Owners of short, right-hand-drive vans want to cook, eat and store kit on weekend trips without paying for a full conversion. They need a plywood kitchen cabinet that stands along the van's wall with one end at the tailgate. It arrives flat, and the owner puts it together with household hand tools, without cutting or drilling it.

It must give a worktop, a place for a bought fridge, closed cupboards on the aisle and at the tailgate, and room for a bulky crate. It also needs a table that stows for driving and leaves the floor free for feet. Doors must stay shut on the road. The van is damp, and the owner oils or varnishes the wood.

The maker is a small joinery shop that cuts 2,440 x 1,220 mm sheets and cannot pay for moulds or dies.

| Target or limit | Value |
|---|---|
| Yearly volume | 300 |
| Length, height | at most 2,350 and 820 mm |
| Depth from the wall | at most 480 mm; 570 mm over the last 520 mm, away from the tailgate |
| Stowed parts beyond the worktop's aisle edge | at most 5 mm |
| Mass without fridge | at most 60 kg |
| Fridge | 380 wide, 490 deep, 520 mm high; 17.8 kg; four M5 threads in its tailgate side; needs air at its back |
| Worktop | 55 kg anywhere, sag at most 3 mm |
| Crate | 580 x 230 x 400 mm high |
| Stores | 30 kg in all; up to 25 kg with the crate, up to 10 kg in a cupboard |
| Table | at least 600 x 350 mm, 600 to 750 mm high; 12 kg at any corner |
| Held to the floor | 1 g along and across the van; no crash rating |
| Cost to make, without fridge | at most €700 |

The designer's answer:

## A fridge deeper than the aisle allows

The fridge is 490 mm deep, but most of the cabinet may take only 480. The fridge therefore goes at the end away from the tailgate, where 570 is allowed, and the cabinet steps out there. The tailgate end panel is 420 deep, and the two panels beside the fridge are 505. With its overhang the worktop reaches 515.

The height follows from the fridge: 525 for its bay, a 15 shelf, a 188 cubby and a 15 worktop make 743 mm.

## What goes where along the wall

From the tailgate I place an end cupboard (220 inside), the crate's bin (861), a two-door cupboard (539) and the fridge bay (395). With panels and overhangs that makes 2,110 mm, so the worktop comes from one sheet.

The bin's floor is 250 above the van's floor, with an open locker below it. The locker and cupboards stand on the van's own floor behind an 89 mm sill. A floor panel for them would add 1.65 x 0.38 x 0.015 x 680 = 6.4 kg.

| Question | Chosen | Alternative | Why it loses |
|---|---|---|---|
| Way to the crate | hatch in the worktop | aisle doors | the folded table hangs in front of them |
| Board | 15 mm | 18 mm | 4.9 m² of board goes from 50 to 60 kg; with 4 kg of fittings that is 64 |
| | | 12 mm | sags (15/12)³ = 1.95 times as much; a 12 deep cam bore goes right through |
| Back | three rails of 70 mm and one of 100, van wall behind | 15 mm back on the narrow part | adds about 10 kg, to about 64 |
| | | thin back | a second board to buy and set up |
| Table support | folding brackets | leg | stands where feet go |
| | | leaf sliding under the worktop | closes the bin's mouth |
| Joints | cams and dowels | screws through the faces | rows of heads show outside, and nothing lines the panels up |

## A worktop with a hole in it

The hatch lies in rebates cut in the worktop itself, on two ledges 10 wide and 7.5 thick. That leaves 260 x 810 mm clear. A hand through a slot in the front frame pushes it up, so it needs no handle.

Its weight alone wouldn't hold it: a bump could throw it at someone in the van. A plywood bar, 290 x 50, therefore turns on an M5 bolt under the hatch. The same hand sets it across for driving, where it reaches 15 under the worktop on both sides, or along, where it lets the hatch go. A pin in the hatch stops it at both, and a washer keeps it 1.2 clear of the worktop so that it turns.

A 25 kg crate thrown up at 1 g pushes with 245 N. If it strikes 612 from the hatch's tailgate end, with the bolt 297 from that end, the bolt pulls 245 x 612 / 297 = 505 N and the bar bends to 505 x 260 / 4 / 1,669 = 20 N/mm².

The strip behind the hatch is the worktop's weak side. A 100 mm rail on edge carries it between the dividers. With 540 N at midspan and a modulus of 8,000 N/mm², the rail alone sags 540 x 861³ / (48 x 8,000 x 1,250,000) = 0.7 mm; at 70 deep, like the other rails, it would sag 2.1. The hatch's ledge lies in front of the rail, so the strip also twists.

The end divider passes under the hatch. Its top is cut 2 mm low there, so the hatch bears only on its ledges.

## A table with no leg

The leaf is 680 x 400 and hangs on two bought self-locking brackets, 520 apart. The front frame stands 35 mm behind the worktop's edge to take the folded leaf and its 21 mm brackets.

A 12 kg load at a corner puts 118 x 600/520 = 136 N on the nearer bracket. Its two top bolts each see 136 x 403 / 142 / 2 = about 190 N. M5 bolts go right through the frame, with their heads flush in the bin so the crate slides past. A magnetic catch holds the leaf folded.

## Doors that stay shut and catch nobody

The three doors are inset with a 3 mm gap, on concealed hinges. Each hinge needs a face square to the door, 9 mm back from the opening. The cupboard divider gives one; two short posts give the others.

A push-button latch puts its bolt 5 mm behind the frame and draws it back 8. Its knob pops out to serve as the handle and parks 7.5 mm proud of the door.

## Air and grip for the fridge

The bay leaves 15 mm beside the fridge, 5 above and 15 behind. Air enters through three 120 x 22 slots in the far end and a 260 x 50 cutout at its foot, and leaves by a 40 x 500 notch in its rear edge. The fridge shelf stops 40 short of the wall.

Four M5 x 25 screws from the cupboard hold the fridge against the step panel. They enter its threads by 25 - 15 - 1.7 = 8.3 mm.

## Keeping 102 kg on the floor

Cabinet, fridge and stores weigh 53.9 + 17.8 + 30 = 101.7 kg, or 998 N at 1 g. Five steel angles hold the feet. If the two on the front frame take all the braking, each of their four bolts sees 249 N. Across the van, I estimate about 200 N of lift at each of the three rear angles.

## One board, one router, bought fittings

The cost aim and 300 a year rule out moulds and dies, so every made piece is routed from the same board and all hardware is bought.

| Pieces | Material | Process | What it asks of the shape |
|---|---|---|---|
| Worktop, uprights, front frame, shelves | 15 mm birch plywood | routed and drilled flat; edges bored in a jig | round inside corners; blind face holes at most 12 deep, leaving 3 |
| Doors, hatch, table leaf | same | same router | cups, bores and rebates from one face; only the hatch's bolt head is sunk from the other |
| Rails, posts, lips, stops, hatch bar | same | routed from offcuts | straight outlines |
| 48 cams and bolts; 33 dowels | zinc and steel; beech | bought | 15 mm bore, 24 from the edge |
| 6 hinges, 3 strikes, 2 table brackets, 5 floor angles | steel | bought | flat seats |
| 3 latches, catch, towel holder | mainly plastic | bought | 20 mm bore for each latch |

## Building from the aisle side back

1. Fit bolts, dowels and floor angles to the front frame.
2. Join the dividers with the bin shelf and lock them to the frame.
3. Add the second cupboard door's post, the cupboard doors and their stops.
4. Add the top, end and cupboard rails, then the near end with its door.
5. Add the step panel, fridge shelf, low rail and far end.
6. Lock the worktop down from below.
7. Bolt on the table, slide in the fridge and screw it fast.
8. Fit the adjustable shelf; bolt the bar under the hatch and lower the hatch in with its bar along; screw the angles to the van.

## Against the brief

| Target | Verdict |
|---|---|
| 300 a year | not shown: no moulds or dies, but the shop's hours for 300 have to be worked out |
| Length, height | met: 2,110 and 743 mm |
| Depth | met: 431 over the folded table; 515 at the fridge, with the step starting 460 from the end |
| Stowed parts | met: the leaf stands 1 mm past the worktop |
| Mass | met: 53.9 kg |
| Fridge | fits; cooling to be tested |
| Worktop | to be tested. The weakest place is the hatch's rear edge: with a 70 deep top rail, 55 kg on a 100 mm square there would sag an estimated 3 to 4 mm. At 100 deep the rail's own sag is 2.1 x (70/100)³ = 0.7 mm, which takes 1.4 off and leaves an estimated 1.6 to 2.6 mm, for 0.5 kg more. Most of that sag is the strip's twist, which is a guess, so the 100 mm square must be tested. Spread over 400 mm square it is under 2, to be tested too |
| Crate | met: 665 x 260 clear, 453 high under the hatch's bolt |
| Stores | to be tested |
| Table | size and height met: 680 x 400, 675 high; load to be tested |
| Floor hold | to be tested; depends on the van's floor |
| Cost | not costed; one board, no back, no moulds or dies, and stock fittings serve it. Board, fittings and labour must be priced against €700 before release |
| Doors and table on the road | to be tested: the latch bolts reach 5 mm behind the frame, and a 6 kg magnet keeps the leaf folded |
| Flat pack, hand tools | every hole is drawn in the panels; a trial build is to be done |
| Damp | not shown: the board's glue class must be specified, and the oil or varnish must cover the cut edges too |

These weak spots stay open, and the buyer has yet to answer on the split opening, the hand-set bar and the end door:

- The end divider parts the hatch's 810 mm opening into 665 and 130.
- The hatch can slide 1 mm endways, and its far end can lift 3 mm before the bar stops it. The bar holds it only when the owner has set it across, and its hold against a crate knocking from below is to be tested. Unless the buyer agrees to a hand-set bar, it must give way to a catch that sets itself.
- The bin shelf's rear edge is free. It sags about 2.4 mm under 25 kg spread evenly, and more with time; that creep must be worked out, and a rail added under the edge if it is too much.
- The open end door leaves about 220 of its 245 mm opening free.
- The condenser has only 15 mm behind it, so the fridge needs a trial in a hot van. If it runs too hot, the bay must be deepened; the brief leaves 55 mm.

design.py (build123d, millimetres) builds the pieces and their assembly, and ends with product, the parts list, where each made piece names the folder of its shop programs. Its other words: bodies: what moves as one, the first standing still; joins: how the copies of a body hold; joints: a tree, each at 0 in the pose drawn; holds_by: the pair that keeps a setting, or hand, or load; loose: taken away before the rest moves; stops: copies that meet at the end of a range; loops: pins that close a linkage; followers: pushed along until they touch; springs: their two ends; cables: drawn only; order: each copy with the way it comes from, and how far; show: about six seconds of the product at work; along: threaded on before the wire is fixed; carries: the load of its use; yearly: how many are made in a year; spec: the ratings, loads, sizes and flows of such a product. Part 1 of 2:

FILE: design.py
"""Flat-pack birch plywood kitchen pod for a camper van.

x runs from the aisle to the van's wall, y from the tailgate end to the fridge, z up.
"""
from math import cos, radians, sin, sqrt

from build123d import *


# Carcass
PLY = 15
LENGTH, HEIGHT = 2110, 743
DEPTH, STEP = 420, 85  # the narrow section, and how much deeper the fridge section is
OVERHANG = 10
TOP = HEIGHT - PLY  # underside of the worktop
NEAR_Y = OVERHANG
FAR_Y = LENGTH - OVERHANG - PLY
BAY_W, BAY_H = 395, 525  # fridge bay
STEP_Y = FAR_Y - BAY_W - PLY
FRONT_X = 25  # the front frame stands back to take the folded table
INNER_X = FRONT_X + PLY
END_DIVIDER_Y = 245
BIN_Z = 235
RAIL_H, TOP_RAIL_H, RAIL_X, RAIL_SCREW_ZS = 70, 100, 393, (674, 698)  # rear rails; the top one carries the strip behind the hatch
LOW_RAIL_Z, TIE_Z = 30, 14  # behind the fridge, and behind the cupboards, which stand on the van's floor
VENT_L, VENT_W, VENT_PITCH, VENTS, VENT_AT = 120, 22, 35, 3, (320, 115)  # air inlets beside the compressor
DUCT_X, DUCT_W, DUCT_H = 230, 260, 50  # way for air and the fridge's lead under the far end
FLUE, OUTLET_Z, OUTLET_H = 40, 440, 500  # warm air leaves beside the condenser and behind the fridge shelf
RELIEF_R = 5  # room for the router in inside corners
CORNER_R, STEP_R, EDGE_BREAK = 2, 15, 1

# Openings
GAP, OPENING_R, SILL = 3, 20, 89
END_X, END_W, END_H = 75, 245, 550
HATCH_X, HATCH_Y, HATCH_W, HATCH_L, HATCH_R = 65, 115, 280, 810, 10
LEDGE = 10  # how far the hatch's ledges and the door stops reach into an opening
REBATE, HATCH_PLAY = PLY / 2, 1  # the hatch lies in a rebate along both sides
HATCH_CLEAR = 2  # over the end divider, so that the hatch bears on its ledges alone
HAND_AT, HAND_L, HAND_H = (345, 660), 130, 70  # hole in the front frame to push the hatch up through
BAR_Y, BAR_L, BAR_W, BAR_BOLT_L = 415, 290, 50, 40  # turns under the hatch: across, it holds the hatch down; along, it lets it go
CUPBOARD_Y, CUPBOARD_W, CUPBOARD_H, MULLION = 1145, 210, 520, 50
LOCKER_Y, LOCKER_W, LOCKER_H = 275, 810, 130
BATTEN_W, STOP_L, STOP_PITCH, STOP_OFFSET = 34, 120, 80, 110
POST_W, POST_L = 70, 440

# Adjustable shelf on 5 mm pins, 32 mm system
SHELF_X, SHELF_W, SHELF_PLAY = 120, 290, 1
PIN_D, PIN_L, PIN_XS, PIN_ZS = 5, 20, (165, 365), (286, 350, 414)
PIN_HOLE, PIN_SEAT_W, PIN_SEAT_DEPTH = 4.9, 6, 3
LOCK_X, LOCK_RISE = 265, PLY - PIN_SEAT_DEPTH + PIN_D + 0.5  # a pin over each end keeps the shelf in its seats

# Lips that keep the stores on the shelves
LIP_H, LIP_SETBACK, LIP_PITCH = 35, 5, 150

# Table
TABLE_Y, TABLE_L, TABLE_W, TABLE_Z, TABLE_HEEL = 775, 680, 400, 675, 7
CATCH_Z, CATCH_PITCH = 275, 36
TOWEL_Z = 668

# Cam connector, 15 mm system for 15 mm board
CAM_D, CAM_DEPTH, CAM_EDGE = 15, 12, 24
BOLT_HOLE, BOLT_PILOT, BOLT_THREAD, BOLT_THREAD_L = 8, 5, 6, 11
CAM_ZS, CAM_XS, DEEP_CAM_XS = (100, 364, 604), (120, 290), (-20, 290)
FRAME_CAM_YS, RAIL_CAM_YS, RAIL_PITCH, POST_CAM_XS = (130, 690, 1380), (690, 1380), 32, (-150, -50, 50, 150)

# Dowels beside the cams take the shear
DOWEL_D, DOWEL_L, DOWEL_IN = 6, 30, 12
DOWEL_ZS, DOWEL_XS, DEEP_DOWEL_XS, TOP_DOWEL_X, BIN_DOWEL_YS = (190, 500), (75, 385), (12, 340), 205, (400, 690, 980)

# M5 countersunk through bolts (ISO 10642) with lock nuts
M5, M5_CLEAR, M5_HEAD, M5_L = 5, 5.5, 11.2, 25

# Floor brackets; their 6.5 holes take the installer's M6 screws into the van's floor
ANGLE, ANGLE_T, ANGLE_PITCH, ANGLE_BOLT_Z, ANCHOR_D, ANCHOR_OUT = 50, 2.5, 26, 32, 6.5, 28
ANCHOR_X, ANCHOR_YS = 340, (135, 1380)

# 3.5 mm countersunk wood screws
SCREW_D, SCREW_CLEAR, SCREW_PILOT = 3.5, 4, 2.5
METAL = 2  # flanges of the fittings

# Concealed hinge with a 35 mm cup, 48 and 32 mm screw centres
CUP_D, CUP_DEPTH, CUP_X, HINGE_PITCH = 35, 11.5, 24.5, 380
MOUNT, PLATE_SEAT = 9, 8  # a stock 9 mm plate makes up the mounting face's setback from the opening; the arm's seat on it
OUTER_LINK = ((28, 32.5), (17.5, 18.5), (12.5, 17))  # pin in the arm, elbow, pin in the cup
INNER_LINK = ((34.5, 8), (31.5, 8), (19.5, 9.5))
DOOR_SWING = 139  # of the door on its outer link; the links then meet, with the door open 94 degrees

# Push-button latch for a 20 mm bore
RING_D, RING_H, KNOB_D, KNOB_CROWN, LATCH_BORE = 25, 5.5, 17, 1, 20
LATCH_EDGE, LATCH_Z = 19, 585
KNOB_PRESS, KNOB_OUT, BOLT_TRAVEL, BOLT_BITE = 2, 10, 8, 5
BOLT_T, BOLT_BEVEL = 8, 7  # the bevel is longer than the bite, so the door slams shut
STRIKE_T = 1.5  # leaves 0.5 under the bolt

# Self-locking folding bracket 350
BRACKET_PITCH, BRACKET_T, WALL_L, ARM_L, RIVET_D = 520, 21, 150, 340, 5
WALL_W, ARM_W, STRUT_W, PAWL_W = 20, 24.4, 15.6, 12
STRUT_FOOT, STRUT_L, SLOT_Z = 120, 200, -2
PAWL_PIVOT, PAWL_T, PAWL_DROP, PAWL_SPRING_X = (333, 2.5), 3.5, 4, 290
WALL_EAR_XS, WALL_EAR_PITCH, ARM_EAR_XS, ARM_EAR_PITCH = (8, 138), 44, (60, 300), 38
TABLE_LIFT = 92  # the pawls drop in, and the struts reach the ends of their slots

# Fridge
FRIDGE_W, FRIDGE_D, FRIDGE_H, FRIDGE_DOOR, FRIDGE_PIVOT, FRIDGE_SWING = 380, 490, 520, 40, 12, 132
FRIDGE_SCREW_XS, FRIDGE_SCREW_ZS, FRIDGE_SCREW_L = (140, 250), (100, 490), 25
FRIDGE_SCREW_CLEAR, WASHER_D, WASHER_T, WAVE_T = 8, 20, 1.2, 0.5  # the screws float 1.5 each way
PLUG_R = 10

DIVIDER_Y = CUPBOARD_Y - MOUNT - PLY
FRAME_Y, FRAME_L = NEAR_Y + PLY, STEP_Y - NEAR_Y - PLY
SHELF_L = STEP_Y - DIVIDER_Y - PLY - 2 * SHELF_PLAY
BATTEN_SCREW = (BATTEN_W - LEDGE) / 2
X, Y, Z = Vector(1, 0, 0), Vector(0, 1, 0), Vector(0, 0, 1)
LOW, CORNER = (Align.CENTER, Align.CENTER, Align.MIN), (Align.MIN, Align.MIN)
HIGH = (Align.CENTER, Align.CENTER, Align.MAX)


def at(origin, z_dir, x_dir=None):
    return Plane(origin=origin, x_dir=x_dir, z_dir=z_dir).location


def pair(pitch):
    return -pitch / 2, pitch / 2


def each(places, inner):
    return [place * spot for place in places for spot in inner]


def across(y):
    """Place of an upright that stands across the pod, from y to y + PLY."""
    return at((0, y + PLY, 0), -Y, X)


# A door's origin is the middle of its opening's hinge side; x runs to the latch, z inward.
DOORS = [at((END_X + END_W, NEAR_Y, SILL + END_H / 2), Y, -X),
         at((FRONT_X, CUPBOARD_Y, SILL + CUPBOARD_H / 2), X, Y),
         at((FRONT_X, CUPBOARD_Y + 2 * CUPBOARD_W + MULLION, SILL + CUPBOARD_H / 2), X, -Y)]
DOOR_EDGES = [door * Pos(width, 0) for door, width in zip(DOORS, (END_W, CUPBOARD_W, CUPBOARD_W))]
LATCHES = [edge * Pos(-LATCH_EDGE, y) for edge, y in zip(DOOR_EDGES, (LATCH_Z - SILL - END_H / 2, 0, 0))]
HINGES = each(DOORS, [Pos(0, y) for y in pair(HINGE_PITCH)])
POSTS = [door * at((-MOUNT - PLY, 0, PLY), X, Y) for door in (DOORS[0], DOORS[2])]
STOPS = [edge * Pos(-LEDGE, STOP_OFFSET, PLY) for edge in DOOR_EDGES]

# The table's origin is on its hinge axis; x runs to its free edge, z toward its top.
TABLE = at((FRONT_X - BRACKET_T / 2, TABLE_Y, TABLE_Z - PLY - BRACKET_T / 2), -X, -Z)
BRACKETS = [TABLE * Pos(0, y) for y in pair(BRACKET_PITCH)]
WEB_Z = BRACKET_T / 2 - METAL
CATCH = at((FRONT_X, TABLE_Y, CATCH_Z), -X, Y)
CATCH_H = BRACKET_T - METAL
KEEPER = at((FRONT_X - BRACKET_T, TABLE_Y, CATCH_Z), X)

# A floor bracket's origin is at the foot of its panel's face; x runs out from that face.
ANCHORS = [*[("Front frame", at((INNER_X, y, 0), Z, X)) for y in ANCHOR_YS],
           *[(name, at((ANCHOR_X, y, 0), Z, way)) for name, y, way in (
               ("End divider", END_DIVIDER_Y, -Y), ("Cupboard divider", DIVIDER_Y + PLY, Y), ("Step panel", STEP_Y, -Y))]]

# A lip's origin is the middle of its foot; x runs along it, y up.
SHELF_Z = PIN_ZS[1] + PIN_D / 2 - PIN_SEAT_DEPTH
CUBBY_LIPS = [at((x, FAR_Y - BAY_W / 2, BAY_H + PLY), X, Y) for x in (LIP_SETBACK - STEP, DEPTH - FLUE - LIP_SETBACK - PLY)]
SHELF_LIP = at((SHELF_X + LIP_SETBACK, STEP_Y - SHELF_PLAY - SHELF_L / 2, SHELF_Z + PLY), X, Y)

FRIDGE = Pos(-STEP, STEP_Y + PLY + FRIDGE_W / 2, 0)  # flat against the step panel
PLUG = at((DEPTH - 15, STEP_Y + 150, PLUG_R), -Y)

PLACE = {
    "Worktop": Pos(0, 0, TOP),
    "Hatch": Pos(HATCH_X + HATCH_W / 2, HATCH_Y + HATCH_L / 2, TOP),
    "Hatch bar": Pos(HATCH_X + HATCH_W / 2, BAR_Y, TOP - WASHER_T - PLY),
    "Near end": across(NEAR_Y),
    "End divider": across(END_DIVIDER_Y),
    "Cupboard divider": across(DIVIDER_Y),
    "Step panel": across(STEP_Y),
    "Far end": across(FAR_Y),
    "Front frame": at((FRONT_X, 0, 0), X, Y),
    "Top rail": at((RAIL_X, FRAME_Y, TOP - TOP_RAIL_H), X, Y),
    "Low rail": at((RAIL_X, STEP_Y + PLY, LOW_RAIL_Z), X, Y),
    "End rail": at((RAIL_X, FRAME_Y, TIE_Z), X, Y),
    "Cupboard rail": at((RAIL_X, DIVIDER_Y + PLY, TIE_Z), X, Y),
    "Bin shelf": Pos(INNER_X, END_DIVIDER_Y + PLY, BIN_Z),
    "Fridge shelf": Pos(-STEP, STEP_Y + PLY, BAY_H),
    "Adjustable shelf": Pos(SHELF_X, DIVIDER_Y + PLY + SHELF_PLAY, SHELF_Z),
    "Cubby lip": CUBBY_LIPS[0],
    "Shelf lip": SHELF_LIP,
    "End door": DOORS[0],
    "Cupboard door": DOORS[1],
    "Hinge post": POSTS[0],
    "Door stop": STOPS[0],
    "Table leaf": TABLE * Pos(0, 0, BRACKET_T / 2),
}


def end_joints(name, first, y0, second, y1, side, cams, dowels):
    """The joints at both ends of a shelf or rail that runs along the pod."""
    return [(name, panel, way, side, *[[(x, y, z) for x, z in spots] for spots in (cams, dowels)])
            for panel, way, y in ((first, -Y, y0 + PLY), (second, Y, y1))]


def rail_spots(z):
    """A cam, reached from inside the pod, over a dowel."""
    return -X, *[[(RAIL_X + PLY / 2, z + RAIL_H / 2 - dz)] for dz in pair(RAIL_PITCH)]


def shelf_spots(z, *rows):
    return -Z, *[[(x, z + PLY / 2) for x in xs] for xs in rows]


def upright_spots(x, y, cam_zs=CAM_ZS):
    return [[(x, y, z) for z in zs] for zs in (cam_zs, DOWEL_ZS)]


def post_joint(name, panel, post):
    axes = Plane(post)
    return name, panel, -axes.y_dir, axes.z_dir, [(post * Pos(x, 0, PLY / 2)).position for x in POST_CAM_XS], []


# Joints: panel with the cams, panel with the bolts, way toward it, side of the cams, cams' and dowels' points on the seam.
JOINTS = [
    ("Front frame", "Near end", -Y, X, *upright_spots(FRONT_X + PLY / 2, FRAME_Y)),
    ("Front frame", "Step panel", Y, X, *upright_spots(FRONT_X + PLY / 2, STEP_Y, CAM_ZS[::2])),  # none behind the hinge post
    *end_joints("Top rail", "Near end", NEAR_Y, "Step panel", STEP_Y, *rail_spots(TOP - RAIL_H)),  # in its upper part
    *end_joints("Low rail", "Step panel", STEP_Y, "Far end", FAR_Y, *rail_spots(LOW_RAIL_Z)),
    *end_joints("End rail", "Near end", NEAR_Y, "End divider", END_DIVIDER_Y, *rail_spots(TIE_Z)),
    *end_joints("Cupboard rail", "Cupboard divider", DIVIDER_Y, "Step panel", STEP_Y, *rail_spots(TIE_Z)),
    *end_joints("Bin shelf", "End divider", END_DIVIDER_Y, "Cupboard divider", DIVIDER_Y, *shelf_spots(BIN_Z, CAM_XS, DOWEL_XS)),
    *end_joints("Fridge shelf", "Step panel", STEP_Y, "Far end", FAR_Y, *shelf_spots(BAY_H, DEEP_CAM_XS, DEEP_DOWEL_XS)),
    ("Bin shelf", "Front frame", -X, -Z, [], [(INNER_X, y, BIN_Z + PLY / 2) for y in BIN_DOWEL_YS]),
    *[(name, "Front frame", -X, side, *upright_spots(INNER_X, y + PLY / 2))
      for name, y, side in (("End divider", END_DIVIDER_Y, Y), ("Cupboard divider", DIVIDER_Y, -Y))],
    *[(name, "Worktop", Z, side, [(x, y + PLY / 2, TOP) for x in xs], [(TOP_DOWEL_X, y + PLY / 2, TOP)])
      for name, y, side, xs in (("Near end", NEAR_Y, Y, CAM_XS), ("Cupboard divider", DIVIDER_Y, -Y, CAM_XS),
                                ("Step panel", STEP_Y, Y, DEEP_CAM_XS), ("Far end", FAR_Y, -Y, DEEP_CAM_XS))],
    ("Front frame", "Worktop", Z, X, *[[(FRONT_X + PLY / 2, y, TOP) for y in ys] for ys in (FRAME_CAM_YS, [b.position.Y for b in BRACKETS])]),
    ("Top rail", "Worktop", Z, -X, [(RAIL_X + PLY / 2, y, TOP) for y in RAIL_CAM_YS], []),
    post_joint("Hinge post", "Near end", POSTS[0]),
    post_joint("Hinge post-2", "Front frame", POSTS[1]),
]
CONNECTORS = [(edge, face, at(point, -way), at(Vector(point) - way * CAM_EDGE + side * PLY / 2, side, way))
              for edge, face, way, side, points, _ in JOINTS for point in points]
DOWELS = [(edge, face, at(point, -way)) for edge, face, way, _, _, points in JOINTS for point in points]

# Through bolts: panel, head flush in it, thickness of the bracket under the nut.
WALL_HOLES = [at((x, y, -BRACKET_T / 2 - PLY), -Z) for x in WALL_EAR_XS for y in pair(WALL_EAR_PITCH)]
ANGLE_HOLES = [at((-PLY, y, ANGLE_BOLT_Z), -X) for y in pair(ANGLE_PITCH)]
THROUGH_BOLTS = [*[(name, head, ANGLE_T) for name, place in ANCHORS for head in each([place], ANGLE_HOLES)],
                 *[("Front frame", head, METAL) for head in each(BRACKETS, WALL_HOLES)]]

# The hatch bar's pivot, in the same form, its washers above and below, and the pin that stops it across and along
HATCH_BOLT = ("Hatch", PLACE["Hatch bar"] * Pos(0, 0, 2 * PLY + WASHER_T), PLY + 2 * WASHER_T)
HATCH_WASHERS = [PLACE["Hatch bar"] * Pos(0, 0, z) for z in (PLY, -WASHER_T)]
HATCH_PIN = PLACE["Hatch bar"] * at((-(BAR_W + PIN_D) / 2, (BAR_W + PIN_D) / 2, PLY + WASHER_T), -Z)

# Screw heads in the fittings and battens
CUP_SCREWS = [Pos(CUP_X + 6, y, PLY + METAL) for y in pair(48)]
ARM_SCREWS = [at((METAL - MOUNT, y, PLY + 37), X) for y in pair(32)]
CASE_SCREWS = [Pos(-8, y, PLY + METAL) for y in pair(38)]
STRIKE_SCREWS = [Pos(LATCH_EDGE + 12, y, PLY + STRIKE_T) for y in pair(36)]
LEAF_SCREWS = [at((x, y, WEB_Z), -Z) for x in ARM_EAR_XS for y in pair(ARM_EAR_PITCH)]
CATCH_SCREWS = [Pos(x, 0, METAL) for x in pair(CATCH_PITCH)]
STOP_SCREWS = [Pos(BATTEN_W - BATTEN_SCREW, y, PLY) for y in pair(STOP_PITCH)]
LIP_SCREWS = [at((LIP_PITCH * i, -PLY, PLY / 2), -Y) for i in (-1, 0, 1)]

# Screw rows: length, panel that they pass through (or a flange's thickness), panel that they bite in, heads.
# A second copy of a panel is named -2: the first gives the piece its holes.
SCREWS = {
    "end cups": (12, METAL, "End door", each(HINGES[:2], CUP_SCREWS)),
    "first cups": (12, METAL, "Cupboard door", each(HINGES[2:4], CUP_SCREWS)),
    "second cups": (12, METAL, "Cupboard door-2", each(HINGES[4:], CUP_SCREWS)),
    "end arms": (12, METAL, "Hinge post", each(HINGES[:2], ARM_SCREWS)),
    "first arms": (12, METAL, "Cupboard divider", each(HINGES[2:4], ARM_SCREWS)),
    "second arms": (12, METAL, "Hinge post-2", each(HINGES[4:], ARM_SCREWS)),
    "end latch": (12, METAL, "End door", each(LATCHES[:1], CASE_SCREWS)),
    "first latch": (12, METAL, "Cupboard door", each(LATCHES[1:2], CASE_SCREWS)),
    "second latch": (12, METAL, "Cupboard door-2", each(LATCHES[2:], CASE_SCREWS)),
    "end strike": (12, STRIKE_T, "Near end", each(LATCHES[:1], STRIKE_SCREWS)),
    "front strikes": (12, STRIKE_T, "Front frame", each(LATCHES[1:], STRIKE_SCREWS)),
    "leaf": (12, METAL, "Table leaf", each(BRACKETS, LEAF_SCREWS)),
    "catch": (12, METAL, "Front frame", each([CATCH], CATCH_SCREWS)),
    "keeper": (12, METAL, "Table leaf", [KEEPER * Pos(0, 0, METAL)]),
    "end stop": (25, "Door stop", "Near end", each(STOPS[:1], STOP_SCREWS)),
    "front stops": (25, "Door stop-2", "Front frame", each(STOPS[1:], STOP_SCREWS)),
    "front lip": (40, "Fridge shelf", "Cubby lip", each(CUBBY_LIPS[:1], LIP_SCREWS)),
    "rear lip": (40, "Fridge shelf", "Cubby lip-2", each(CUBBY_LIPS[1:], LIP_SCREWS)),
    "shelf lip": (40, "Adjustable shelf", "Shelf lip", each([SHELF_LIP], LIP_SCREWS)),
    **{name: (40, "Top rail", name, [at((RAIL_X + PLY, y + PLY / 2, z), X) for z in RAIL_SCREW_ZS])
       for name, y in (("End divider", END_DIVIDER_Y), ("Cupboard divider", DIVIDER_Y))},
}
PIN_FACES = {"Cupboard divider": (DIVIDER_Y + PLY, Y), "Step panel": (STEP_Y, -Y)}
PIN_SPOTS = [*[(x, 0) for x in PIN_XS], (LOCK_X, LOCK_RISE)]
PINS = [at((x, y, PIN_ZS[1] + rise), way) * Pos(0, 0, -PIN_L / 2) for x, rise in PIN_SPOTS for y, way in PIN_FACES.values()]
WASHERS = [at((x, STEP_Y, z), -Y) for x in FRIDGE_SCREW_XS for z in FRIDGE_SCREW_ZS]  # of the fridge's screws, in the cupboard


def holes(name):
    """A panel's holes for fittings, in its own coordinates: (mouth, diameter, depth, countersink)."""
    found = []
    for edge, face, bolt, cam in CONNECTORS:
        if edge == name:
            found += [(cam, CAM_D, CAM_DEPTH, 0), (bolt * Rot(180, 0, 0), BOLT_HOLE, CAM_EDGE - 4, 0)]
        if face == name:
            found.append((bolt, BOLT_PILOT, BOLT_THREAD_L + 1, 0))
    for edge, face, dowel in DOWELS:
        if edge == name:
            found.append((dowel * Rot(180, 0, 0), DOWEL_D, DOWEL_L - DOWEL_IN + 1, 0))
        if face == name:
            found.append((dowel, DOWEL_D, DOWEL_IN, 0))
    found += [(head, M5_CLEAR, PLY, M5_HEAD) for panel, head, _ in [*THROUGH_BOLTS, HATCH_BOLT] if panel == name]
    for length, through, into, heads in SCREWS.values():
        grip = PLY if isinstance(through, str) else through
        if through == name:
            found += [(head, SCREW_CLEAR, PLY, 2 * SCREW_D) for head in heads]
        if into == name:
            found += [(head * Pos(0, 0, -grip), SCREW_PILOT, length - grip + 1, 0) for head in heads]
    if name in PIN_FACES:
        y, way = PIN_FACES[name]
        found += [(at((x, y, z + rise), way), PIN_HOLE, PIN_L / 2, 0) for x, rise in PIN_SPOTS for z in PIN_ZS]
    if name == "Step panel":
        found += [(mouth, FRIDGE_SCREW_CLEAR, PLY, 0) for mouth in WASHERS]
    if name == "Hatch":
        found.append((HATCH_PIN, PIN_HOLE, PIN_L / 2, 0))
    if name == "Hatch bar":
        found.append((PLACE[name] * Pos(0, 0, PLY), M5_CLEAR, PLY, 0))
    for piece, place, latch in zip(("End door", "Cupboard door"), DOORS, LATCHES):
        if piece == name:
            found += [(place * Pos(CUP_X, y, PLY), CUP_D, CUP_DEPTH, 0) for y in pair(HINGE_PITCH)]
            found.append((latch * Pos(0, 0, PLY), LATCH_BORE, PLY, 0))
    return [(PLACE[name].inverse() * mouth, *sizes) for mouth, *sizes in found]


def drill(name):
    for mouth, diameter, depth, sink in holes(name):
        with Locations(mouth):
            if sink:
                CounterSinkHole(diameter / 2, sink / 2, depth, 90)
            else:
                Hole(diameter / 2, depth)

def opening(x, y, width, height, radius=OPENING_R):
    with Locations((x, y)):
        RectangleRounded(width, height, radius, align=CORNER, mode=Mode.SUBTRACT)


# Plywood pieces

def hatch_rebate():
    with BuildSketch(Plane.XY.offset(PLY)) as rebate, Locations((HATCH_X, HATCH_Y)):
        RectangleRounded(HATCH_W, HATCH_L, HATCH_R, align=CORNER)
    return rebate.sketch


def make_worktop():
    edge, deep, step = -OVERHANG, -OVERHANG - STEP, STEP_Y - OVERHANG
    with BuildPart() as part:
        with BuildSketch() as plan:
            Polygon((edge, 0), (DEPTH, 0), (DEPTH, LENGTH), (deep, LENGTH), (deep, step), (edge, step), align=None)
            ends = plan.vertices().group_by(Axis.Y)
            fillet(ends[0] + ends[2], CORNER_R)
            fillet(plan.vertices().filter_by_position(Axis.Y, step, step), STEP_R)
            opening(HATCH_X + LEDGE, HATCH_Y, HATCH_W - 2 * LEDGE, HATCH_L, RELIEF_R)
        extrude(amount=PLY)
        extrude(hatch_rebate(), amount=-REBATE, mode=Mode.SUBTRACT)
        chamfer(part.faces().sort_by(Axis.Z)[-1].outer_wire().edges(), EDGE_BREAK)
        drill("Worktop")
    return part.part


def make_hatch():
    with BuildPart() as part:
        with BuildSketch():
            RectangleRounded(HATCH_W - 2 * GAP, HATCH_L - 2 * GAP, HATCH_R - GAP)
        extrude(amount=PLY)
        with GridLocations(HATCH_W - HATCH_PLAY - LEDGE, 0, 2, 1):
            Box(LEDGE + HATCH_PLAY, HATCH_L, PLY - REBATE, align=LOW, mode=Mode.SUBTRACT)
        drill("Hatch")
    return part.part


def make_near_end():
    with BuildPart() as part:
        with BuildSketch():
            Rectangle(DEPTH, TOP, align=CORNER)
            opening(END_X, SILL, END_W, END_H)
        extrude(amount=PLY)
        drill("Near end")
    return part.part


def door(name, width, height):
    with BuildPart() as part:
        with BuildSketch(), Locations((width / 2, 0)):
            RectangleRounded(width - 2 * GAP, height - 2 * GAP, OPENING_R - GAP)
        extrude(amount=PLY)
        drill(name)
    return part.part


def make_end_door():
    return door("End door", END_W, END_H)

def make_cupboard_door():
    return door("Cupboard door", CUPBOARD_W, CUPBOARD_H)


def make_front_frame():
    with BuildPart() as part:
        with BuildSketch():
            with Locations((FRAME_Y, 0)):
                Rectangle(FRAME_L, TOP, align=CORNER)
            opening(LOCKER_Y, SILL, LOCKER_W, LOCKER_H)
            with Locations(HAND_AT):
                SlotOverall(HAND_L, HAND_H, mode=Mode.SUBTRACT)
            for i in range(2):
                opening(CUPBOARD_Y + i * (CUPBOARD_W + MULLION), SILL, CUPBOARD_W, CUPBOARD_H)
        extrude(amount=PLY)
        drill("Front frame")
    return part.part


def divider(name, under_hatch=False):
    with BuildPart() as part:
        with BuildSketch():
            with Locations((INNER_X, 0)):
                Rectangle(DEPTH - INNER_X, TOP, align=CORNER)
            with Locations((RAIL_X, TOP - TOP_RAIL_H)):  # notch for the top rail
                Rectangle(DEPTH - RAIL_X, TOP_RAIL_H, align=CORNER, mode=Mode.SUBTRACT)
                Circle(RELIEF_R, mode=Mode.SUBTRACT)
            if under_hatch:
                opening(HATCH_X, TOP - HATCH_CLEAR, HATCH_W, 4 * RELIEF_R, RELIEF_R)
        extrude(amount=PLY)
        drill(name)
    return part.part


def make_end_divider():
    return divider("End divider", under_hatch=True)


def make_cupboard_divider():
    return divider("Cupboard divider")


def make_step_panel():
    with BuildPart() as part:
        with BuildSketch():
            with Locations((-STEP, 0)):
                Rectangle(DEPTH + STEP, TOP, align=CORNER)
        extrude(amount=PLY)
        drill("Step panel")
    return part.part


def make_far_end():
    with BuildPart() as part:
        with BuildSketch():
            with Locations((-STEP, 0)):
                Rectangle(DEPTH + STEP, TOP, align=CORNER)
            with Locations((DUCT_X, 0)):
                RectangleRounded(DUCT_W, 2 * DUCT_H, OPENING_R, mode=Mode.SUBTRACT)
            with Locations(VENT_AT), GridLocations(0, VENT_PITCH, 1, VENTS):
                SlotOverall(VENT_L, VENT_W, mode=Mode.SUBTRACT)
            with Locations((DEPTH, OUTLET_Z)):
                RectangleRounded(2 * FLUE, OUTLET_H, OPENING_R, mode=Mode.SUBTRACT)
        extrude(amount=PLY)
        drill("Far end")
    return part.part


def board(name, width, height, align=CORNER):
    with BuildPart() as part:
        with BuildSketch():
            Rectangle(width, height, align=align)
        extrude(amount=PLY)
        drill(name)
    return part.part


def make_top_rail():
    return board("Top rail", FRAME_L, TOP_RAIL_H)


def make_low_rail():
    return board("Low rail", BAY_W, RAIL_H)


def make_end_rail():
    return board("End rail", END_DIVIDER_Y - FRAME_Y, RAIL_H)


def make_cupboard_rail():
    return board("Cupboard rail", STEP_Y - DIVIDER_Y - PLY, RAIL_H)


def make_bin_shelf():
    return board("Bin shelf", DEPTH - INNER_X, DIVIDER_Y - END_DIVIDER_Y - PLY)


def make_fridge_shelf():
    return board("Fridge shelf", DEPTH + STEP - FLUE, BAY_W)


def make_hinge_post():
    return board("Hinge post", POST_L, POST_W, (Align.CENTER, Align.MIN))


def make_door_stop():
    return board("Door stop", BATTEN_W, STOP_L, (Align.MIN, Align.CENTER))


def make_hatch_bar():
    return board("Hatch bar", BAR_W, BAR_L, (Align.CENTER, Align.CENTER))  # drawn along, with the hatch free


def make_cubby_lip():
    return board("Cubby lip", BAY_W - 2 * SHELF_PLAY, LIP_H, (Align.CENTER, Align.MIN))


def make_shelf_lip():
    return board("Shelf lip", SHELF_L, LIP_H, (Align.CENTER, Align.MIN))


PIN_SEATS = [(x - SHELF_X, y) for x in PIN_XS for y in (0, SHELF_L)]


def make_adjustable_shelf():  # seats on the pins keep it from sliding
    with BuildPart() as part:
        with BuildSketch():
            Rectangle(SHELF_W, SHELF_L, align=CORNER)
        extrude(amount=PLY)
        with BuildSketch(), Locations(PIN_SEATS):
            SlotCenterToCenter(PIN_L, PIN_SEAT_W, rotation=90)
        extrude(amount=PIN_SEAT_DEPTH, mode=Mode.SUBTRACT)
        drill("Adjustable shelf")
    return part.part


def make_table_leaf():
    with BuildPart() as part:
        with BuildSketch() as plan:
            with Locations((-TABLE_HEEL, 0)):
                Rectangle(TABLE_W, TABLE_L, align=(Align.MIN, Align.CENTER))
            fillet(plan.vertices().group_by(Axis.X)[-1], OPENING_R)
            fillet(plan.vertices().group_by(Axis.X)[0], CORNER_R)
        extrude(amount=PLY)
        chamfer(part.edges().group_by(Axis.Z)[-1], EDGE_BREAK)
        drill("Table leaf")
    return part.part


# Bought parts

def block(xs, width, zs, mode=Mode.ADD):
    """A box between two x and two z, centred on y."""
    with Locations((sum(xs) / 2, 0, sum(zs) / 2)):
        Box(xs[1] - xs[0], width, zs[1] - zs[0], mode=mode)


def pin(xz, diameter, length, mode=Mode.ADD):
    with Locations((xz[0], 0, xz[1])):
        Cylinder(diameter / 2, length, rotation=(90, 0, 0), mode=mode)


def countersink(heads):
    with Locations(heads):
        CounterSinkHole(SCREW_CLEAR / 2, SCREW_D, METAL, 90)


def turned(*points):
    """A round part from its half section, (radius, z)."""
    with BuildPart() as part:
        with BuildSketch(Plane.XZ):
            Polygon(*points, align=None)
        revolve()
    return part.part


def make_screw(length):
    r = SCREW_D / 2
    return turned((0, 0), (0, -length), (0.15, -length), (r, 1.2 * SCREW_D - length), (r, -r), (SCREW_D, 0))


def make_fridge_screw():
    return turned((0, 2.75), (0, -FRIDGE_SCREW_L), (M5 / 2, -FRIDGE_SCREW_L), (M5 / 2, 0), (4.75, 0), (4.3, 1.1), (1.9, 2.75))


def make_through_bolt(length):
    return turned((0, 0), (0, -length), (M5 / 2, -length), (M5 / 2, (M5 - M5_HEAD) / 2), (M5_HEAD / 2, 0))


def make_lock_nut():
    with BuildPart() as part:
        with BuildSketch():
            RegularPolygon(4, 6, major_radius=False)
        extrude(amount=4.7)
        Cylinder(3.5, 6.2, align=LOW)
        Hole(M5 / 2)
    return part.part


def make_dowel():  # 0.05 tight over its flutes, which are drawn plain
    with BuildPart() as part:
        with Locations((0, 0, -DOWEL_IN)):
            Cylinder((DOWEL_D + 0.05) / 2, DOWEL_L, align=LOW)
        chamfer(part.edges().filter_by(GeomType.CIRCLE), 0.5)
    return part.part


def make_floor_bracket():
    with BuildPart() as part:
        block((0, ANGLE), ANGLE, (0, ANGLE))
        fillet(part.edges().filter_by(Axis.Y).group_by(Axis.X)[0].sort_by(Axis.Z)[0], 2 * ANGLE_T)
        offset(amount=-ANGLE_T, openings=[*part.faces().filter_by(Axis.Y), part.faces().sort_by(Axis.X)[-1], part.faces().sort_by(Axis.Z)[-1]])
        with Locations(ANGLE_HOLES):
            Hole(M5_CLEAR / 2, PLY + ANGLE_T)
        with Locations((ANCHOR_OUT, 0, ANGLE_T)), GridLocations(0, ANGLE_PITCH, 1, 2):
            Hole(ANCHOR_D / 2, ANGLE_T)
    return part.part


def make_washer(diameter, thickness):  # for M5
    return turned((2.65, 0), (diameter / 2, 0), (diameter / 2, thickness), (2.65, thickness))


def make_shelf_pin():
    with BuildPart() as part:
        Cylinder(PIN_D / 2, PIN_L, align=LOW)
        chamfer(part.edges().filter_by(GeomType.CIRCLE), 0.5)
    return part.part


def make_cam_bolt():
    r, shank, head = BOLT_THREAD / 2, BOLT_HOLE / 2 - 0.25, CAM_EDGE - 2.9
    return turned((0, -BOLT_THREAD_L), (r, -BOLT_THREAD_L), (r, 0), (shank, 0), (shank, 16), (1.75, 16),
                  (1.75, head), (3.25, head), (3.25, head + 2.5), (0, head + 2.5))


def make_cam():  # drawn locked, with its bolt toward +x
    neck = (-PLY / 2 - 1.8, -PLY / 2 + 1.8)
    with BuildPart() as part:
        Cylinder(CAM_D / 2 - 0.1, CAM_DEPTH - 0.5, align=HIGH)
        with Locations((-0.55, -0.5, -3.5)):  # the eccentric that draws the head in
            Cylinder(4.7, CAM_DEPTH, align=HIGH, mode=Mode.SUBTRACT)
        with Locations((0, 3.7 - CAM_D / 2)):
            block((-CAM_D, CAM_D), CAM_D, neck, Mode.SUBTRACT)
        block((-CAM_D, 0), 3.8, (-CAM_DEPTH, neck[1]), Mode.SUBTRACT)
        for angle in (0, 90):
            Box(7, 1.4, 4, rotation=(0, 0, angle), mode=Mode.SUBTRACT)
    return part.part


def make_hinge_plate():
    with BuildPart() as part:
        block((-MOUNT, PLATE_SEAT), 13, (42, 82))
        block((-MOUNT, METAL - MOUNT), 44, (43, 61))
        countersink(ARM_SCREWS)
    return part.part


def make_hinge_arm():
    nose, knee, back = INNER_LINK[0], OUTER_LINK[0], PLATE_SEAT + 8
    with BuildPart() as part:
        with BuildSketch(Plane.XZ):
            Polygon((nose[0] - 3, nose[1]), (nose[0] + 3, nose[1]), (nose[0] + 1, 42), (back, 58), (back, 82), (PLATE_SEAT, 82),
                    (PLATE_SEAT, 42), (knee[0] - 4, knee[1] - 1), (knee[0] + 2, 26), align=None)
            with Locations(nose):
                Circle(3)
        extrude(amount=6.5, both=True)
        block((15, 40), 10.4, (0, knee[1] + 3), Mode.SUBTRACT)
        with Locations([at((back, 0, z), X) for z in (63, 76)]):  # heads of the adjusting and clamping screws
            Cylinder(3.5, 2, align=LOW)
        for centre in (nose, knee):
            pin(centre, 3.1, 13, Mode.SUBTRACT)
    return part.part


def make_hinge_cup():
    with BuildPart() as part:
        with Locations((CUP_X, 0, PLY)):
            Cylinder(CUP_D / 2 - 0.25, CUP_DEPTH, align=HIGH)
        with BuildSketch(Plane.XY.offset(PLY)), Locations((CUP_X + 6, 0)):
            SlotOverall(62, 16, rotation=90)
        extrude(amount=METAL)
        block((10, CUP_X), 20, (PLY - 1, PLY + METAL))
        pin(OUTER_LINK[2], 6, 20)
        block((10, 38.5), 16, (4.5, 2 * PLY), Mode.SUBTRACT)
        block((0, 39), 16, (PLY, 2 * PLY), Mode.SUBTRACT)
        countersink(CUP_SCREWS)
        for centre in (OUTER_LINK[2], INNER_LINK[2]):
            pin(centre, 3.1, 20, Mode.SUBTRACT)
    return part.part


def make_link(points):
    with BuildPart() as part:
        with BuildSketch(Plane.XZ):
            for a, b in zip(points, points[1:]):
                SlotCenterPoint((Vector(a) + Vector(b)) / 2, b, 4.4)
        extrude(amount=5, both=True)
        pin(points[0], 3, 13)
        pin(points[2], 3, 19.6)
    return part.part


def make_latch_ring():  # its barbed ribs are 20.8 across and bite into the wood; drawn as a sleeve 0.1 tight
    bore, ribs = KNOB_D / 2 + 0.2, LATCH_BORE / 2 + 0.05
    with BuildPart() as part:
        with BuildSketch(Plane.XZ):
            with BuildLine():
                Polyline((bore + 0.8, -RING_H), (bore, -RING_H), (bore, 12), (ribs - 0.5, 12), (ribs, 10), (ribs, 0), (RING_D / 2, 0))
                RadiusArc((RING_D / 2, 0), (bore + 0.8, -RING_H), 7)
            make_face()
        revolve()
    return part.part


BOLT_Z = (PLY + METAL, PLY + METAL + BOLT_T)
RAMP = BOLT_TRAVEL / KNOB_OUT
BLADE_X, TAIL_Z = (2, 7), 38
SPRING_X = (-26, -8)


def make_latch_knob():
    (back, front), rise = BLADE_X, KNOB_OUT + 1
    r, crown = KNOB_D / 2, -RING_H - 2 * KNOB_CROWN
    with BuildPart() as part:
        with BuildSketch(Plane.XZ) as side:
            with BuildLine():
                Polyline((0, crown), (0, PLY - KNOB_PRESS), (r, PLY - KNOB_PRESS), (r, crown + KNOB_CROWN))
                TangentArc((0, crown), (r, crown + KNOB_CROWN), tangent=(1, 0))
            make_face()
            fillet(side.vertices().sort_by(Axis.Y)[1], 1)
        revolve()
        with BuildSketch(Plane.XZ):  # the ramp that draws the bolt back
            Polygon((back, 12), (front, 12), (front, TAIL_Z), (back - RAMP * rise, TAIL_Z),
                    (back - RAMP * rise, BOLT_Z[0] + rise), (back, BOLT_Z[0]), align=None)
        extrude(amount=3, both=True)
        block((back - RAMP * rise, front), 12, (TAIL_Z, TAIL_Z + 2))
    return part.part


def make_latch_bolt():
    (low, high), tip = BOLT_Z, LATCH_EDGE + BOLT_BITE
    back, far = BLADE_X[0], BLADE_X[1] + BOLT_TRAVEL + 0.5
    with BuildPart() as part:
        with BuildSketch(Plane.XZ):
            Polygon((SPRING_X[1], low), (tip, low), (tip, high - BOLT_BEVEL), (tip - BOLT_BEVEL, high), (SPRING_X[1], high), align=None)
        extrude(amount=8, both=True)
        with BuildSketch(Plane.XZ):
            Polygon((back, low), (far, low), (far, high), (back - RAMP * (high - low), high), align=None)
        extrude(amount=3.2, both=True, mode=Mode.SUBTRACT)
    return part.part


def make_latch_case():
    room, nose = (-7, BLADE_X[1] + 0.1), LATCH_EDGE - GAP - 1
    end = TAIL_Z + 2 + KNOB_PRESS
    with BuildPart() as part:
        block((SPRING_X[0] - 2, nose), 24, (PLY, BOLT_Z[1] + 2))
        block((room[0] - 2, room[1] + 2), 17, (PLY, end + 2))
        block((-16, 0), 50, (PLY, PLY + METAL))
        block((SPRING_X[0], nose), 16.3, (BOLT_Z[0], BOLT_Z[1] + 0.2), Mode.SUBTRACT)
        block(room, 6.3, (PLY, end), Mode.SUBTRACT)
        block(room, 12.4, (TAIL_Z - KNOB_OUT, end), Mode.SUBTRACT)
        countersink(CASE_SCREWS)
    return part.part


def make_spring(fitted):  # a third longer when free
    with BuildPart() as part:
        Cylinder(2.5, fitted, align=LOW)
        Hole(2.1)
    return part.part


def make_strike():
    with BuildPart() as part:
        block((LATCH_EDGE, LATCH_EDGE + 20), 50, (PLY, PLY + STRIKE_T))
        countersink(STRIKE_SCREWS)
    return part.part


def strut_head(angle):
    """Where the strut's head lies along the arm, with the table raised by that angle."""
    c, s = cos(radians(angle)), sin(radians(angle))
    return STRUT_FOOT * c + SLOT_Z * s + sqrt(STRUT_L ** 2 - (SLOT_Z + STRUT_FOOT * s - SLOT_Z * c) ** 2)


FOOT, HEAD = (STRUT_FOOT, SLOT_Z), (STRUT_FOOT + STRUT_L, SLOT_Z)
PAWL_Z = (SLOT_Z + RIVET_D / 2, SLOT_Z + RIVET_D / 2 + PAWL_T)
CHEEK = WEB_Z - 0.5


def make_bracket_wall():
    web = (-BRACKET_T / 2, -WEB_Z)
    with BuildPart() as part:
        block((0, WALL_L), WALL_W, (web[0], CHEEK))
        pin((0, 0), 2 * CHEEK, WALL_W)
        block((-CHEEK, WALL_L), WALL_W - 2 * METAL, (web[1], CHEEK), Mode.SUBTRACT)
        for x in WALL_EAR_XS:
            block((x - 8, x + 8), WALL_EAR_PITCH + 16, web)
        with Locations(WALL_HOLES):
            Hole(M5_CLEAR / 2, PLY + METAL)
        pin((0, 0), RIVET_D, ARM_W)
        pin(FOOT, RIVET_D + 0.1, WALL_W, Mode.SUBTRACT)
    return part.part


def make_bracket_arm():
    inner = strut_head(TABLE_LIFT)
    with BuildPart() as part:
        block((0, ARM_L), ARM_W, (-CHEEK, BRACKET_T / 2))
        pin((0, 0), 2 * CHEEK, ARM_W)
        block((-CHEEK, ARM_L), ARM_W - 2 * METAL, (-CHEEK, WEB_Z), Mode.SUBTRACT)
        for x in ARM_EAR_XS:
            block((x - 8, x + 8), ARM_EAR_PITCH + 14, (WEB_Z, BRACKET_T / 2))
        countersink(LEAF_SCREWS)
        with BuildSketch(Plane.XZ):
            SlotCenterPoint(((inner + HEAD[0] + 1) / 2, SLOT_Z), (inner, SLOT_Z), RIVET_D + 0.1)
        extrude(amount=ARM_W, both=True, mode=Mode.SUBTRACT)
        for centre in ((0, 0), PAWL_PIVOT):
            pin(centre, RIVET_D + 0.1, ARM_W, Mode.SUBTRACT)
    return part.part


def make_bracket_strut():
    with BuildPart() as part:
        with BuildSketch(Plane.XZ):
            SlotCenterPoint((STRUT_FOOT + STRUT_L / 2, SLOT_Z), HEAD, 8)
        extrude(amount=STRUT_W / 2, both=True)
        block((0, ARM_L), STRUT_W - 3, (SLOT_Z - RIVET_D / 2, WEB_Z), Mode.SUBTRACT)
        block((HEAD[0] - 10, ARM_L), STRUT_W - 3, (-WEB_Z, WEB_Z), Mode.SUBTRACT)
        pin(FOOT, RIVET_D, WALL_W)
        pin(HEAD, RIVET_D, ARM_W)
    return part.part


def make_bracket_pawl():  # its step drops behind the strut's head with the table level; a finger lifts it to fold
    (low, high), step = PAWL_Z, strut_head(90) + RIVET_D / 2 + 0.1
    with BuildPart() as part:
        with BuildSketch(Plane.XZ):
            Polygon((step, low), (PAWL_PIVOT[0], low), (PAWL_PIVOT[0], high), (step + 30, high), (step + 10, high + PAWL_DROP),
                    (step - 12, high + PAWL_DROP), (step - 12, low + PAWL_DROP), (step, low + PAWL_DROP), align=None)
        extrude(amount=PAWL_W / 2, both=True)
        pin(PAWL_PIVOT, 8, WALL_W)
        pin(PAWL_PIVOT, RIVET_D, ARM_W)
    return part.part


def make_catch():
    with BuildPart() as part:
        block((-12, 12), 14, (0, CATCH_H))
        block((-24, 24), 14, (0, METAL))
        countersink(CATCH_SCREWS)
    return part.part


def make_keeper():
    with BuildPart() as part:
        Cylinder(11, METAL, align=LOW)
        countersink([Pos(0, 0, METAL)])
    return part.part


def make_towel_holder():
    with BuildPart() as part:
        Cylinder(25, 20, align=LOW)
        fillet(part.edges().sort_by(Axis.Z)[-1], 5)
        with Locations((0, 0, 20)):
            for angle in (0, 90):
                Box(30, 2, 16, rotation=(0, 0, angle), align=HIGH, mode=Mode.SUBTRACT)
    return part.part


FRIDGE_AXIS = (FRIDGE_PIVOT, FRIDGE_W / 2 - FRIDGE_PIVOT)
FRIDGE_BUSHES = [FRIDGE.inverse() * place * Pos(0, 0, -PLY) for place in WASHERS]  # steel, tapped M5


def make_fridge():
    back = FRIDGE_D - 15
    with BuildPart() as part:
        block((FRIDGE_DOOR, back), FRIDGE_W, (0, FRIDGE_H))
        block((FRIDGE_DOOR, 320), 310, (40, 485), Mode.SUBTRACT)  # liner
        block((320, back - 35), 310, (200, 485), Mode.SUBTRACT)
        block((90, back - 35), 310, (400, 485))  # freezer
        block((90, back - 35), 310, (280, 284))  # shelf
        block((90, 320), 300, (40, 150))  # drawer
        block((94, 316), 292, (44, 150), Mode.SUBTRACT)
        block((355, back), FRIDGE_W, (12, 165), Mode.SUBTRACT)  # compressor room
        with Locations((412, -60, 12)):
            Cylinder(50, 120, align=LOW)
        with Locations((0, 40)):  # control box
            block((400, 460), 60, (12, 80))
        block((back, FRIDGE_D), 320, (190, 490))  # condenser
        with Locations(FRIDGE_BUSHES):
            Hole(2.5, 14)
        with Locations(FRIDGE_AXIS):  # door pivots
            for zs in ((6, 10), (FRIDGE_H - 4, FRIDGE_H)):
                block((-8, FRIDGE_DOOR), 16, zs)
            for z in (10, FRIDGE_H - 19):
                with Locations((0, 0, z)):
                    Cylinder(3, 15, align=LOW)
    return part.part

def make_fridge_door():
    skin = FRIDGE_DOOR - 4
    with BuildPart() as part:
        block((0, skin), FRIDGE_W - 2 * GAP, (10, FRIDGE_H - 4.5))
        block((skin, FRIDGE_DOOR), FRIDGE_W - 36, (22, FRIDGE_H - 18))  # gasket
        block((skin, FRIDGE_DOOR), FRIDGE_W - 66, (37, FRIDGE_H - 33), Mode.SUBTRACT)
        for z in (70, 300):  # door shelves
            block((skin, 85), 250, (z, z + 50))
            block((skin, 82), 244, (z + 3, z + 50), Mode.SUBTRACT)
        with Locations((0, -100)):  # grip
            block((0, 16), 120, (FRIDGE_H - 50, FRIDGE_H - 25), Mode.SUBTRACT)
        with Locations((*FRIDGE_AXIS, 10), (*FRIDGE_AXIS, FRIDGE_H - 4)):
            Hole(3.1, 16)
    return part.part


def make_plug():
    return turned((0, 0), (5, 0), (PLUG_R, 12), (PLUG_R, 62), (6, 72), (2, 72), (2, 77), (0, 77))


def screws(length):
    return [head for size, _, _, heads in SCREWS.values() if size == length for head in heads]


if __name__ == "__main__":
    post, stop, lip, cupboard_door = make_hinge_post(), make_door_stop(), make_cubby_lip(), make_cupboard_door()
    cam, bolt, dowel, shelf_pin, fridge_screw = make_cam(), make_cam_bolt(), make_dowel(), make_shelf_pin(), make_fridge_screw()
    plate, arm, cup, outer, inner = make_hinge_plate(), make_hinge_arm(), make_hinge_cup(), make_link(OUTER_LINK), make_link(INNER_LINK)
    ring, knob, latch_bolt, case = make_latch_ring(), make_latch_knob(), make_latch_bolt(), make_latch_case()
    spring, pawl_spring, strike = make_spring(SPRING_X[1] - SPRING_X[0]), make_spring(WEB_Z - PAWL_Z[1]), make_strike()
    wall, bracket_arm, strut, pawl = make_bracket_wall(), make_bracket_arm(), make_bracket_strut(), make_bracket_pawl()
    angle, through_bolt, nut = make_floor_bracket(), make_through_bolt(M5_L), make_lock_nut()
    washer, wave = make_washer(WASHER_D, WASHER_T), make_washer(10, WAVE_T)
    screw = {length: make_screw(length) for length in (12, 25, 40)}
    assembly = Compound(children=[
        PLACE["Worktop"] * make_worktop(),  # Worktop-1

        PLACE["Hatch"] * make_hatch(),  # Hatch-1
        PLACE["Hatch bar"] * make_hatch_bar(),  # Hatch bar-1
        PLACE["Near end"] * make_near_end(),  # Near end-1
        PLACE["End door"] * make_end_door(),  # End door-1
        PLACE["Step panel"] * make_step_panel(),  # Step panel-1
        PLACE["Far end"] * make_far_end(),  # Far end-1
        PLACE["Front frame"] * make_front_frame(),  # Front frame-1
        PLACE["End divider"] * make_end_divider(),  # End divider-1
        PLACE["Cupboard divider"] * make_cupboard_divider(),  # Cupboard divider-1
        PLACE["Top rail"] * make_top_rail(),  # Top rail-1
        PLACE["Low rail"] * make_low_rail(),  # Low rail-1
        PLACE["End rail"] * make_end_rail(),  # End rail-1
        PLACE["Cupboard rail"] * make_cupboard_rail(),  # Cupboard rail-1
        PLACE["Bin shelf"] * make_bin_shelf(),  # Bin shelf-1
        PLACE["Fridge shelf"] * make_fridge_shelf(),  # Fridge shelf-1
        PLACE["Adjustable shelf"] * make_adjustable_shelf(),  # Adjustable shelf-1
        PLACE["Shelf lip"] * make_shelf_lip(),  # Shelf lip-1
        PLACE["Table leaf"] * make_table_leaf(),  # Table leaf-1
        *[place * cupboard_door for place in DOORS[1:]],  # Cupboard door
        *[place * post for place in POSTS],  # Hinge post
        *[place * stop for place in STOPS],  # Door stop
        *[place * lip for place in CUBBY_LIPS],  # Cubby lip
        *[place * bolt for _, _, place, _ in CONNECTORS],  # Cam bolt
        *[place * cam for _, _, _, place in CONNECTORS],  # Cam
        *[place * dowel for _, _, place in DOWELS],  # Dowel
        *[place * plate for place in HINGES],  # Hinge plate
        *[place * arm for place in HINGES],  # Hinge arm
        *[place * cup for place in HINGES],  # Hinge cup
        *[place * outer for place in HINGES],  # Outer link
        *[place * inner for place in HINGES],  # Inner link
        *[place * ring for place in LATCHES],  # Latch ring
        *[place * knob for place in LATCHES],  # Latch knob
        *[place * latch_bolt for place in LATCHES],  # Latch bolt
        *[place * case for place in LATCHES],  # Latch case
        *[place * at((SPRING_X[0], 0, sum(BOLT_Z) / 2), X) * spring for place in LATCHES],  # Latch spring
        *[place * strike for place in LATCHES],  # Strike
        *[place * wall for place in BRACKETS],  # Bracket wall
        *[place * bracket_arm for place in BRACKETS],  # Bracket arm
        *[place * strut for place in BRACKETS],  # Bracket strut
        *[place * pawl for place in BRACKETS],  # Bracket pawl
        *[place * Pos(PAWL_SPRING_X, 0, PAWL_Z[1]) * pawl_spring for place in BRACKETS],  # Pawl spring
        *[place * angle for _, place in ANCHORS],  # Floor bracket
        *[head * through_bolt for _, head, _ in THROUGH_BOLTS],  # Through bolt
        HATCH_BOLT[1] * make_through_bolt(BAR_BOLT_L),  # Hatch bolt-1
        *[head * at((0, 0, -PLY - metal), -Z) * nut for _, head, metal in [*THROUGH_BOLTS, HATCH_BOLT]],  # Lock nut
        *[place * screw[12] for place in screws(12)],  # Fitting screw
        *[place * screw[25] for place in screws(25)],  # Batten screw
        *[place * screw[40] for place in screws(40)],  # Rail screw
        *[place * shelf_pin for place in [*PINS, HATCH_PIN * Pos(0, 0, -PIN_L / 2)]],  # Shelf pin
        *[place * washer for place in [*WASHERS, *HATCH_WASHERS]],  # Washer
        *[place * Pos(0, 0, WASHER_T) * wave for place in WASHERS],  # Wave washer
        *[place * Pos(0, 0, WASHER_T + WAVE_T) * fridge_screw for place in WASHERS],  # Fridge screw
        CATCH * make_catch(),  # Magnetic catch-1
        KEEPER * make_keeper(),  # Keeper-1
        at((FRONT_X, CUPBOARD_Y + CUPBOARD_W + MULLION / 2, TOWEL_Z), -X) * make_towel_holder(),  # Towel holder-1
        FRIDGE * make_fridge(),  # Fridge-1
        FRIDGE * make_fridge_door(),  # Fridge door-1
        PLUG * make_plug(),  # Plug-1
    ])


# The product

SCREW_NAMES = {12: "Fitting screw", 25: "Batten screw", 40: "Rail screw"}
DOOR_NAMES = {"end": "End door-1", "first": "Cupboard door-1", "second": "Cupboard door-2"}
HINGE_PARTS = ("Hinge plate", "Hinge arm", "Hinge cup", "Outer link", "Inner link")
BRACKET_PARTS = ("Bracket wall", "Bracket arm", "Bracket strut", "Bracket pawl", "Pawl spring")
TABLE_BOLTS = range(2 * len(ANCHORS) + 1, len(THROUGH_BOLTS) + 1)
HATCH_NUT = f"Lock nut-{len(THROUGH_BOLTS) + 1}"


def copies(name, *numbers):
    return [f"{name}-{n}" for n in numbers]


def row(key):
    """The copies in one row of screws."""
    length, _, _, heads = SCREWS[key]
    before = sum(len(SCREWS[k][3]) for k in list(SCREWS)[:list(SCREWS).index(key)] if SCREWS[k][0] == length)
    return copies(SCREW_NAMES[length], *range(before + 1, before + len(heads) + 1))


def put(names, way=None, travel=40):
    step = {"put": [names] if isinstance(names, str) else names}
    return step if way is None else {**step, "from": way, "travel": travel}


def group(name, steps, way, travel):
    return [{"group": name, "steps": steps}, put("@" + name, way, travel)]


def drive(key):
    length, _, _, heads = SCREWS[key]
    return put(row(key), Plane(heads[0]).z_dir, length + 3)


def bolts(panel):
    """Screws in a panel's cam bolts and taps in its dowels, a face at a time."""
    faces = {}
    for name, fixings in (("Cam bolt", CONNECTORS), ("Dowel", DOWELS)):
        for n, (_, face, place, *_) in enumerate(fixings, 1):
            if face == panel:
                faces.setdefault((name, tuple(round(v) for v in Plane(place).z_dir)), []).append(f"{name}-{n}")
    return [put(names, way, DOWEL_IN + 3) for (_, way), names in faces.items()]


def cams(panel, *edges):
    """Drops each cam over its bolt and locks it with half a turn; the worktop's come in under the top rail."""
    approach = [-Z * (TOP_RAIL_H - 10), X * (DEPTH + STEP)] if panel == "Worktop" else []  # over the end door's latch
    return [{"put": [f"Cam-{n}"], "path": [Plane(place).z_dir * (CAM_DEPTH + 3), *approach],
             "turn": {"at": place.position, "axis": Plane(place).z_dir, "angle": 180}}
            for n, (edge, face, _, place) in enumerate(CONNECTORS, 1) if face == panel and (edge in edges or not edges)]


def anchor(panel):
    """Bolts a panel's floor brackets on."""
    numbers = [n for n, (name, _) in enumerate(ANCHORS, 1) if name == panel]
    way, fixings = Plane(ANCHORS[numbers[0] - 1][1]).x_dir, [2 * n - i for n in numbers for i in (1, 0)]
    return [put(copies("Through bolt", *fixings), -way), put(copies("Floor bracket", *numbers), way), put(copies("Lock nut", *fixings), way)]


def bracket_parts(n):
    return [f"{part}-{n}" for part in BRACKET_PARTS]


def on_bracket(n, x, z):
    return (BRACKETS[n - 1] * Pos(x, 0, z)).position


def hinge_parts(n):
    return [f"{part}-{n}" for part in HINGE_PARTS]


def hang(i, key):
    inward = Plane(DOORS[i]).z_dir
    latch = [f"Latch {part}-{i + 1}" for part in ("case", "knob", "bolt", "spring")]
    return [*group(f"{key} door", [put(DOOR_NAMES[key]), put(hinge_parts(2 * i + 1), inward), put(hinge_parts(2 * i + 2), inward),
                                   drive(f"{key} cups"), put(f"Latch ring-{i + 1}", -inward), put(latch, inward), drive(f"{key} latch")],
                   inward, 420), drive(f"{key} arms")]
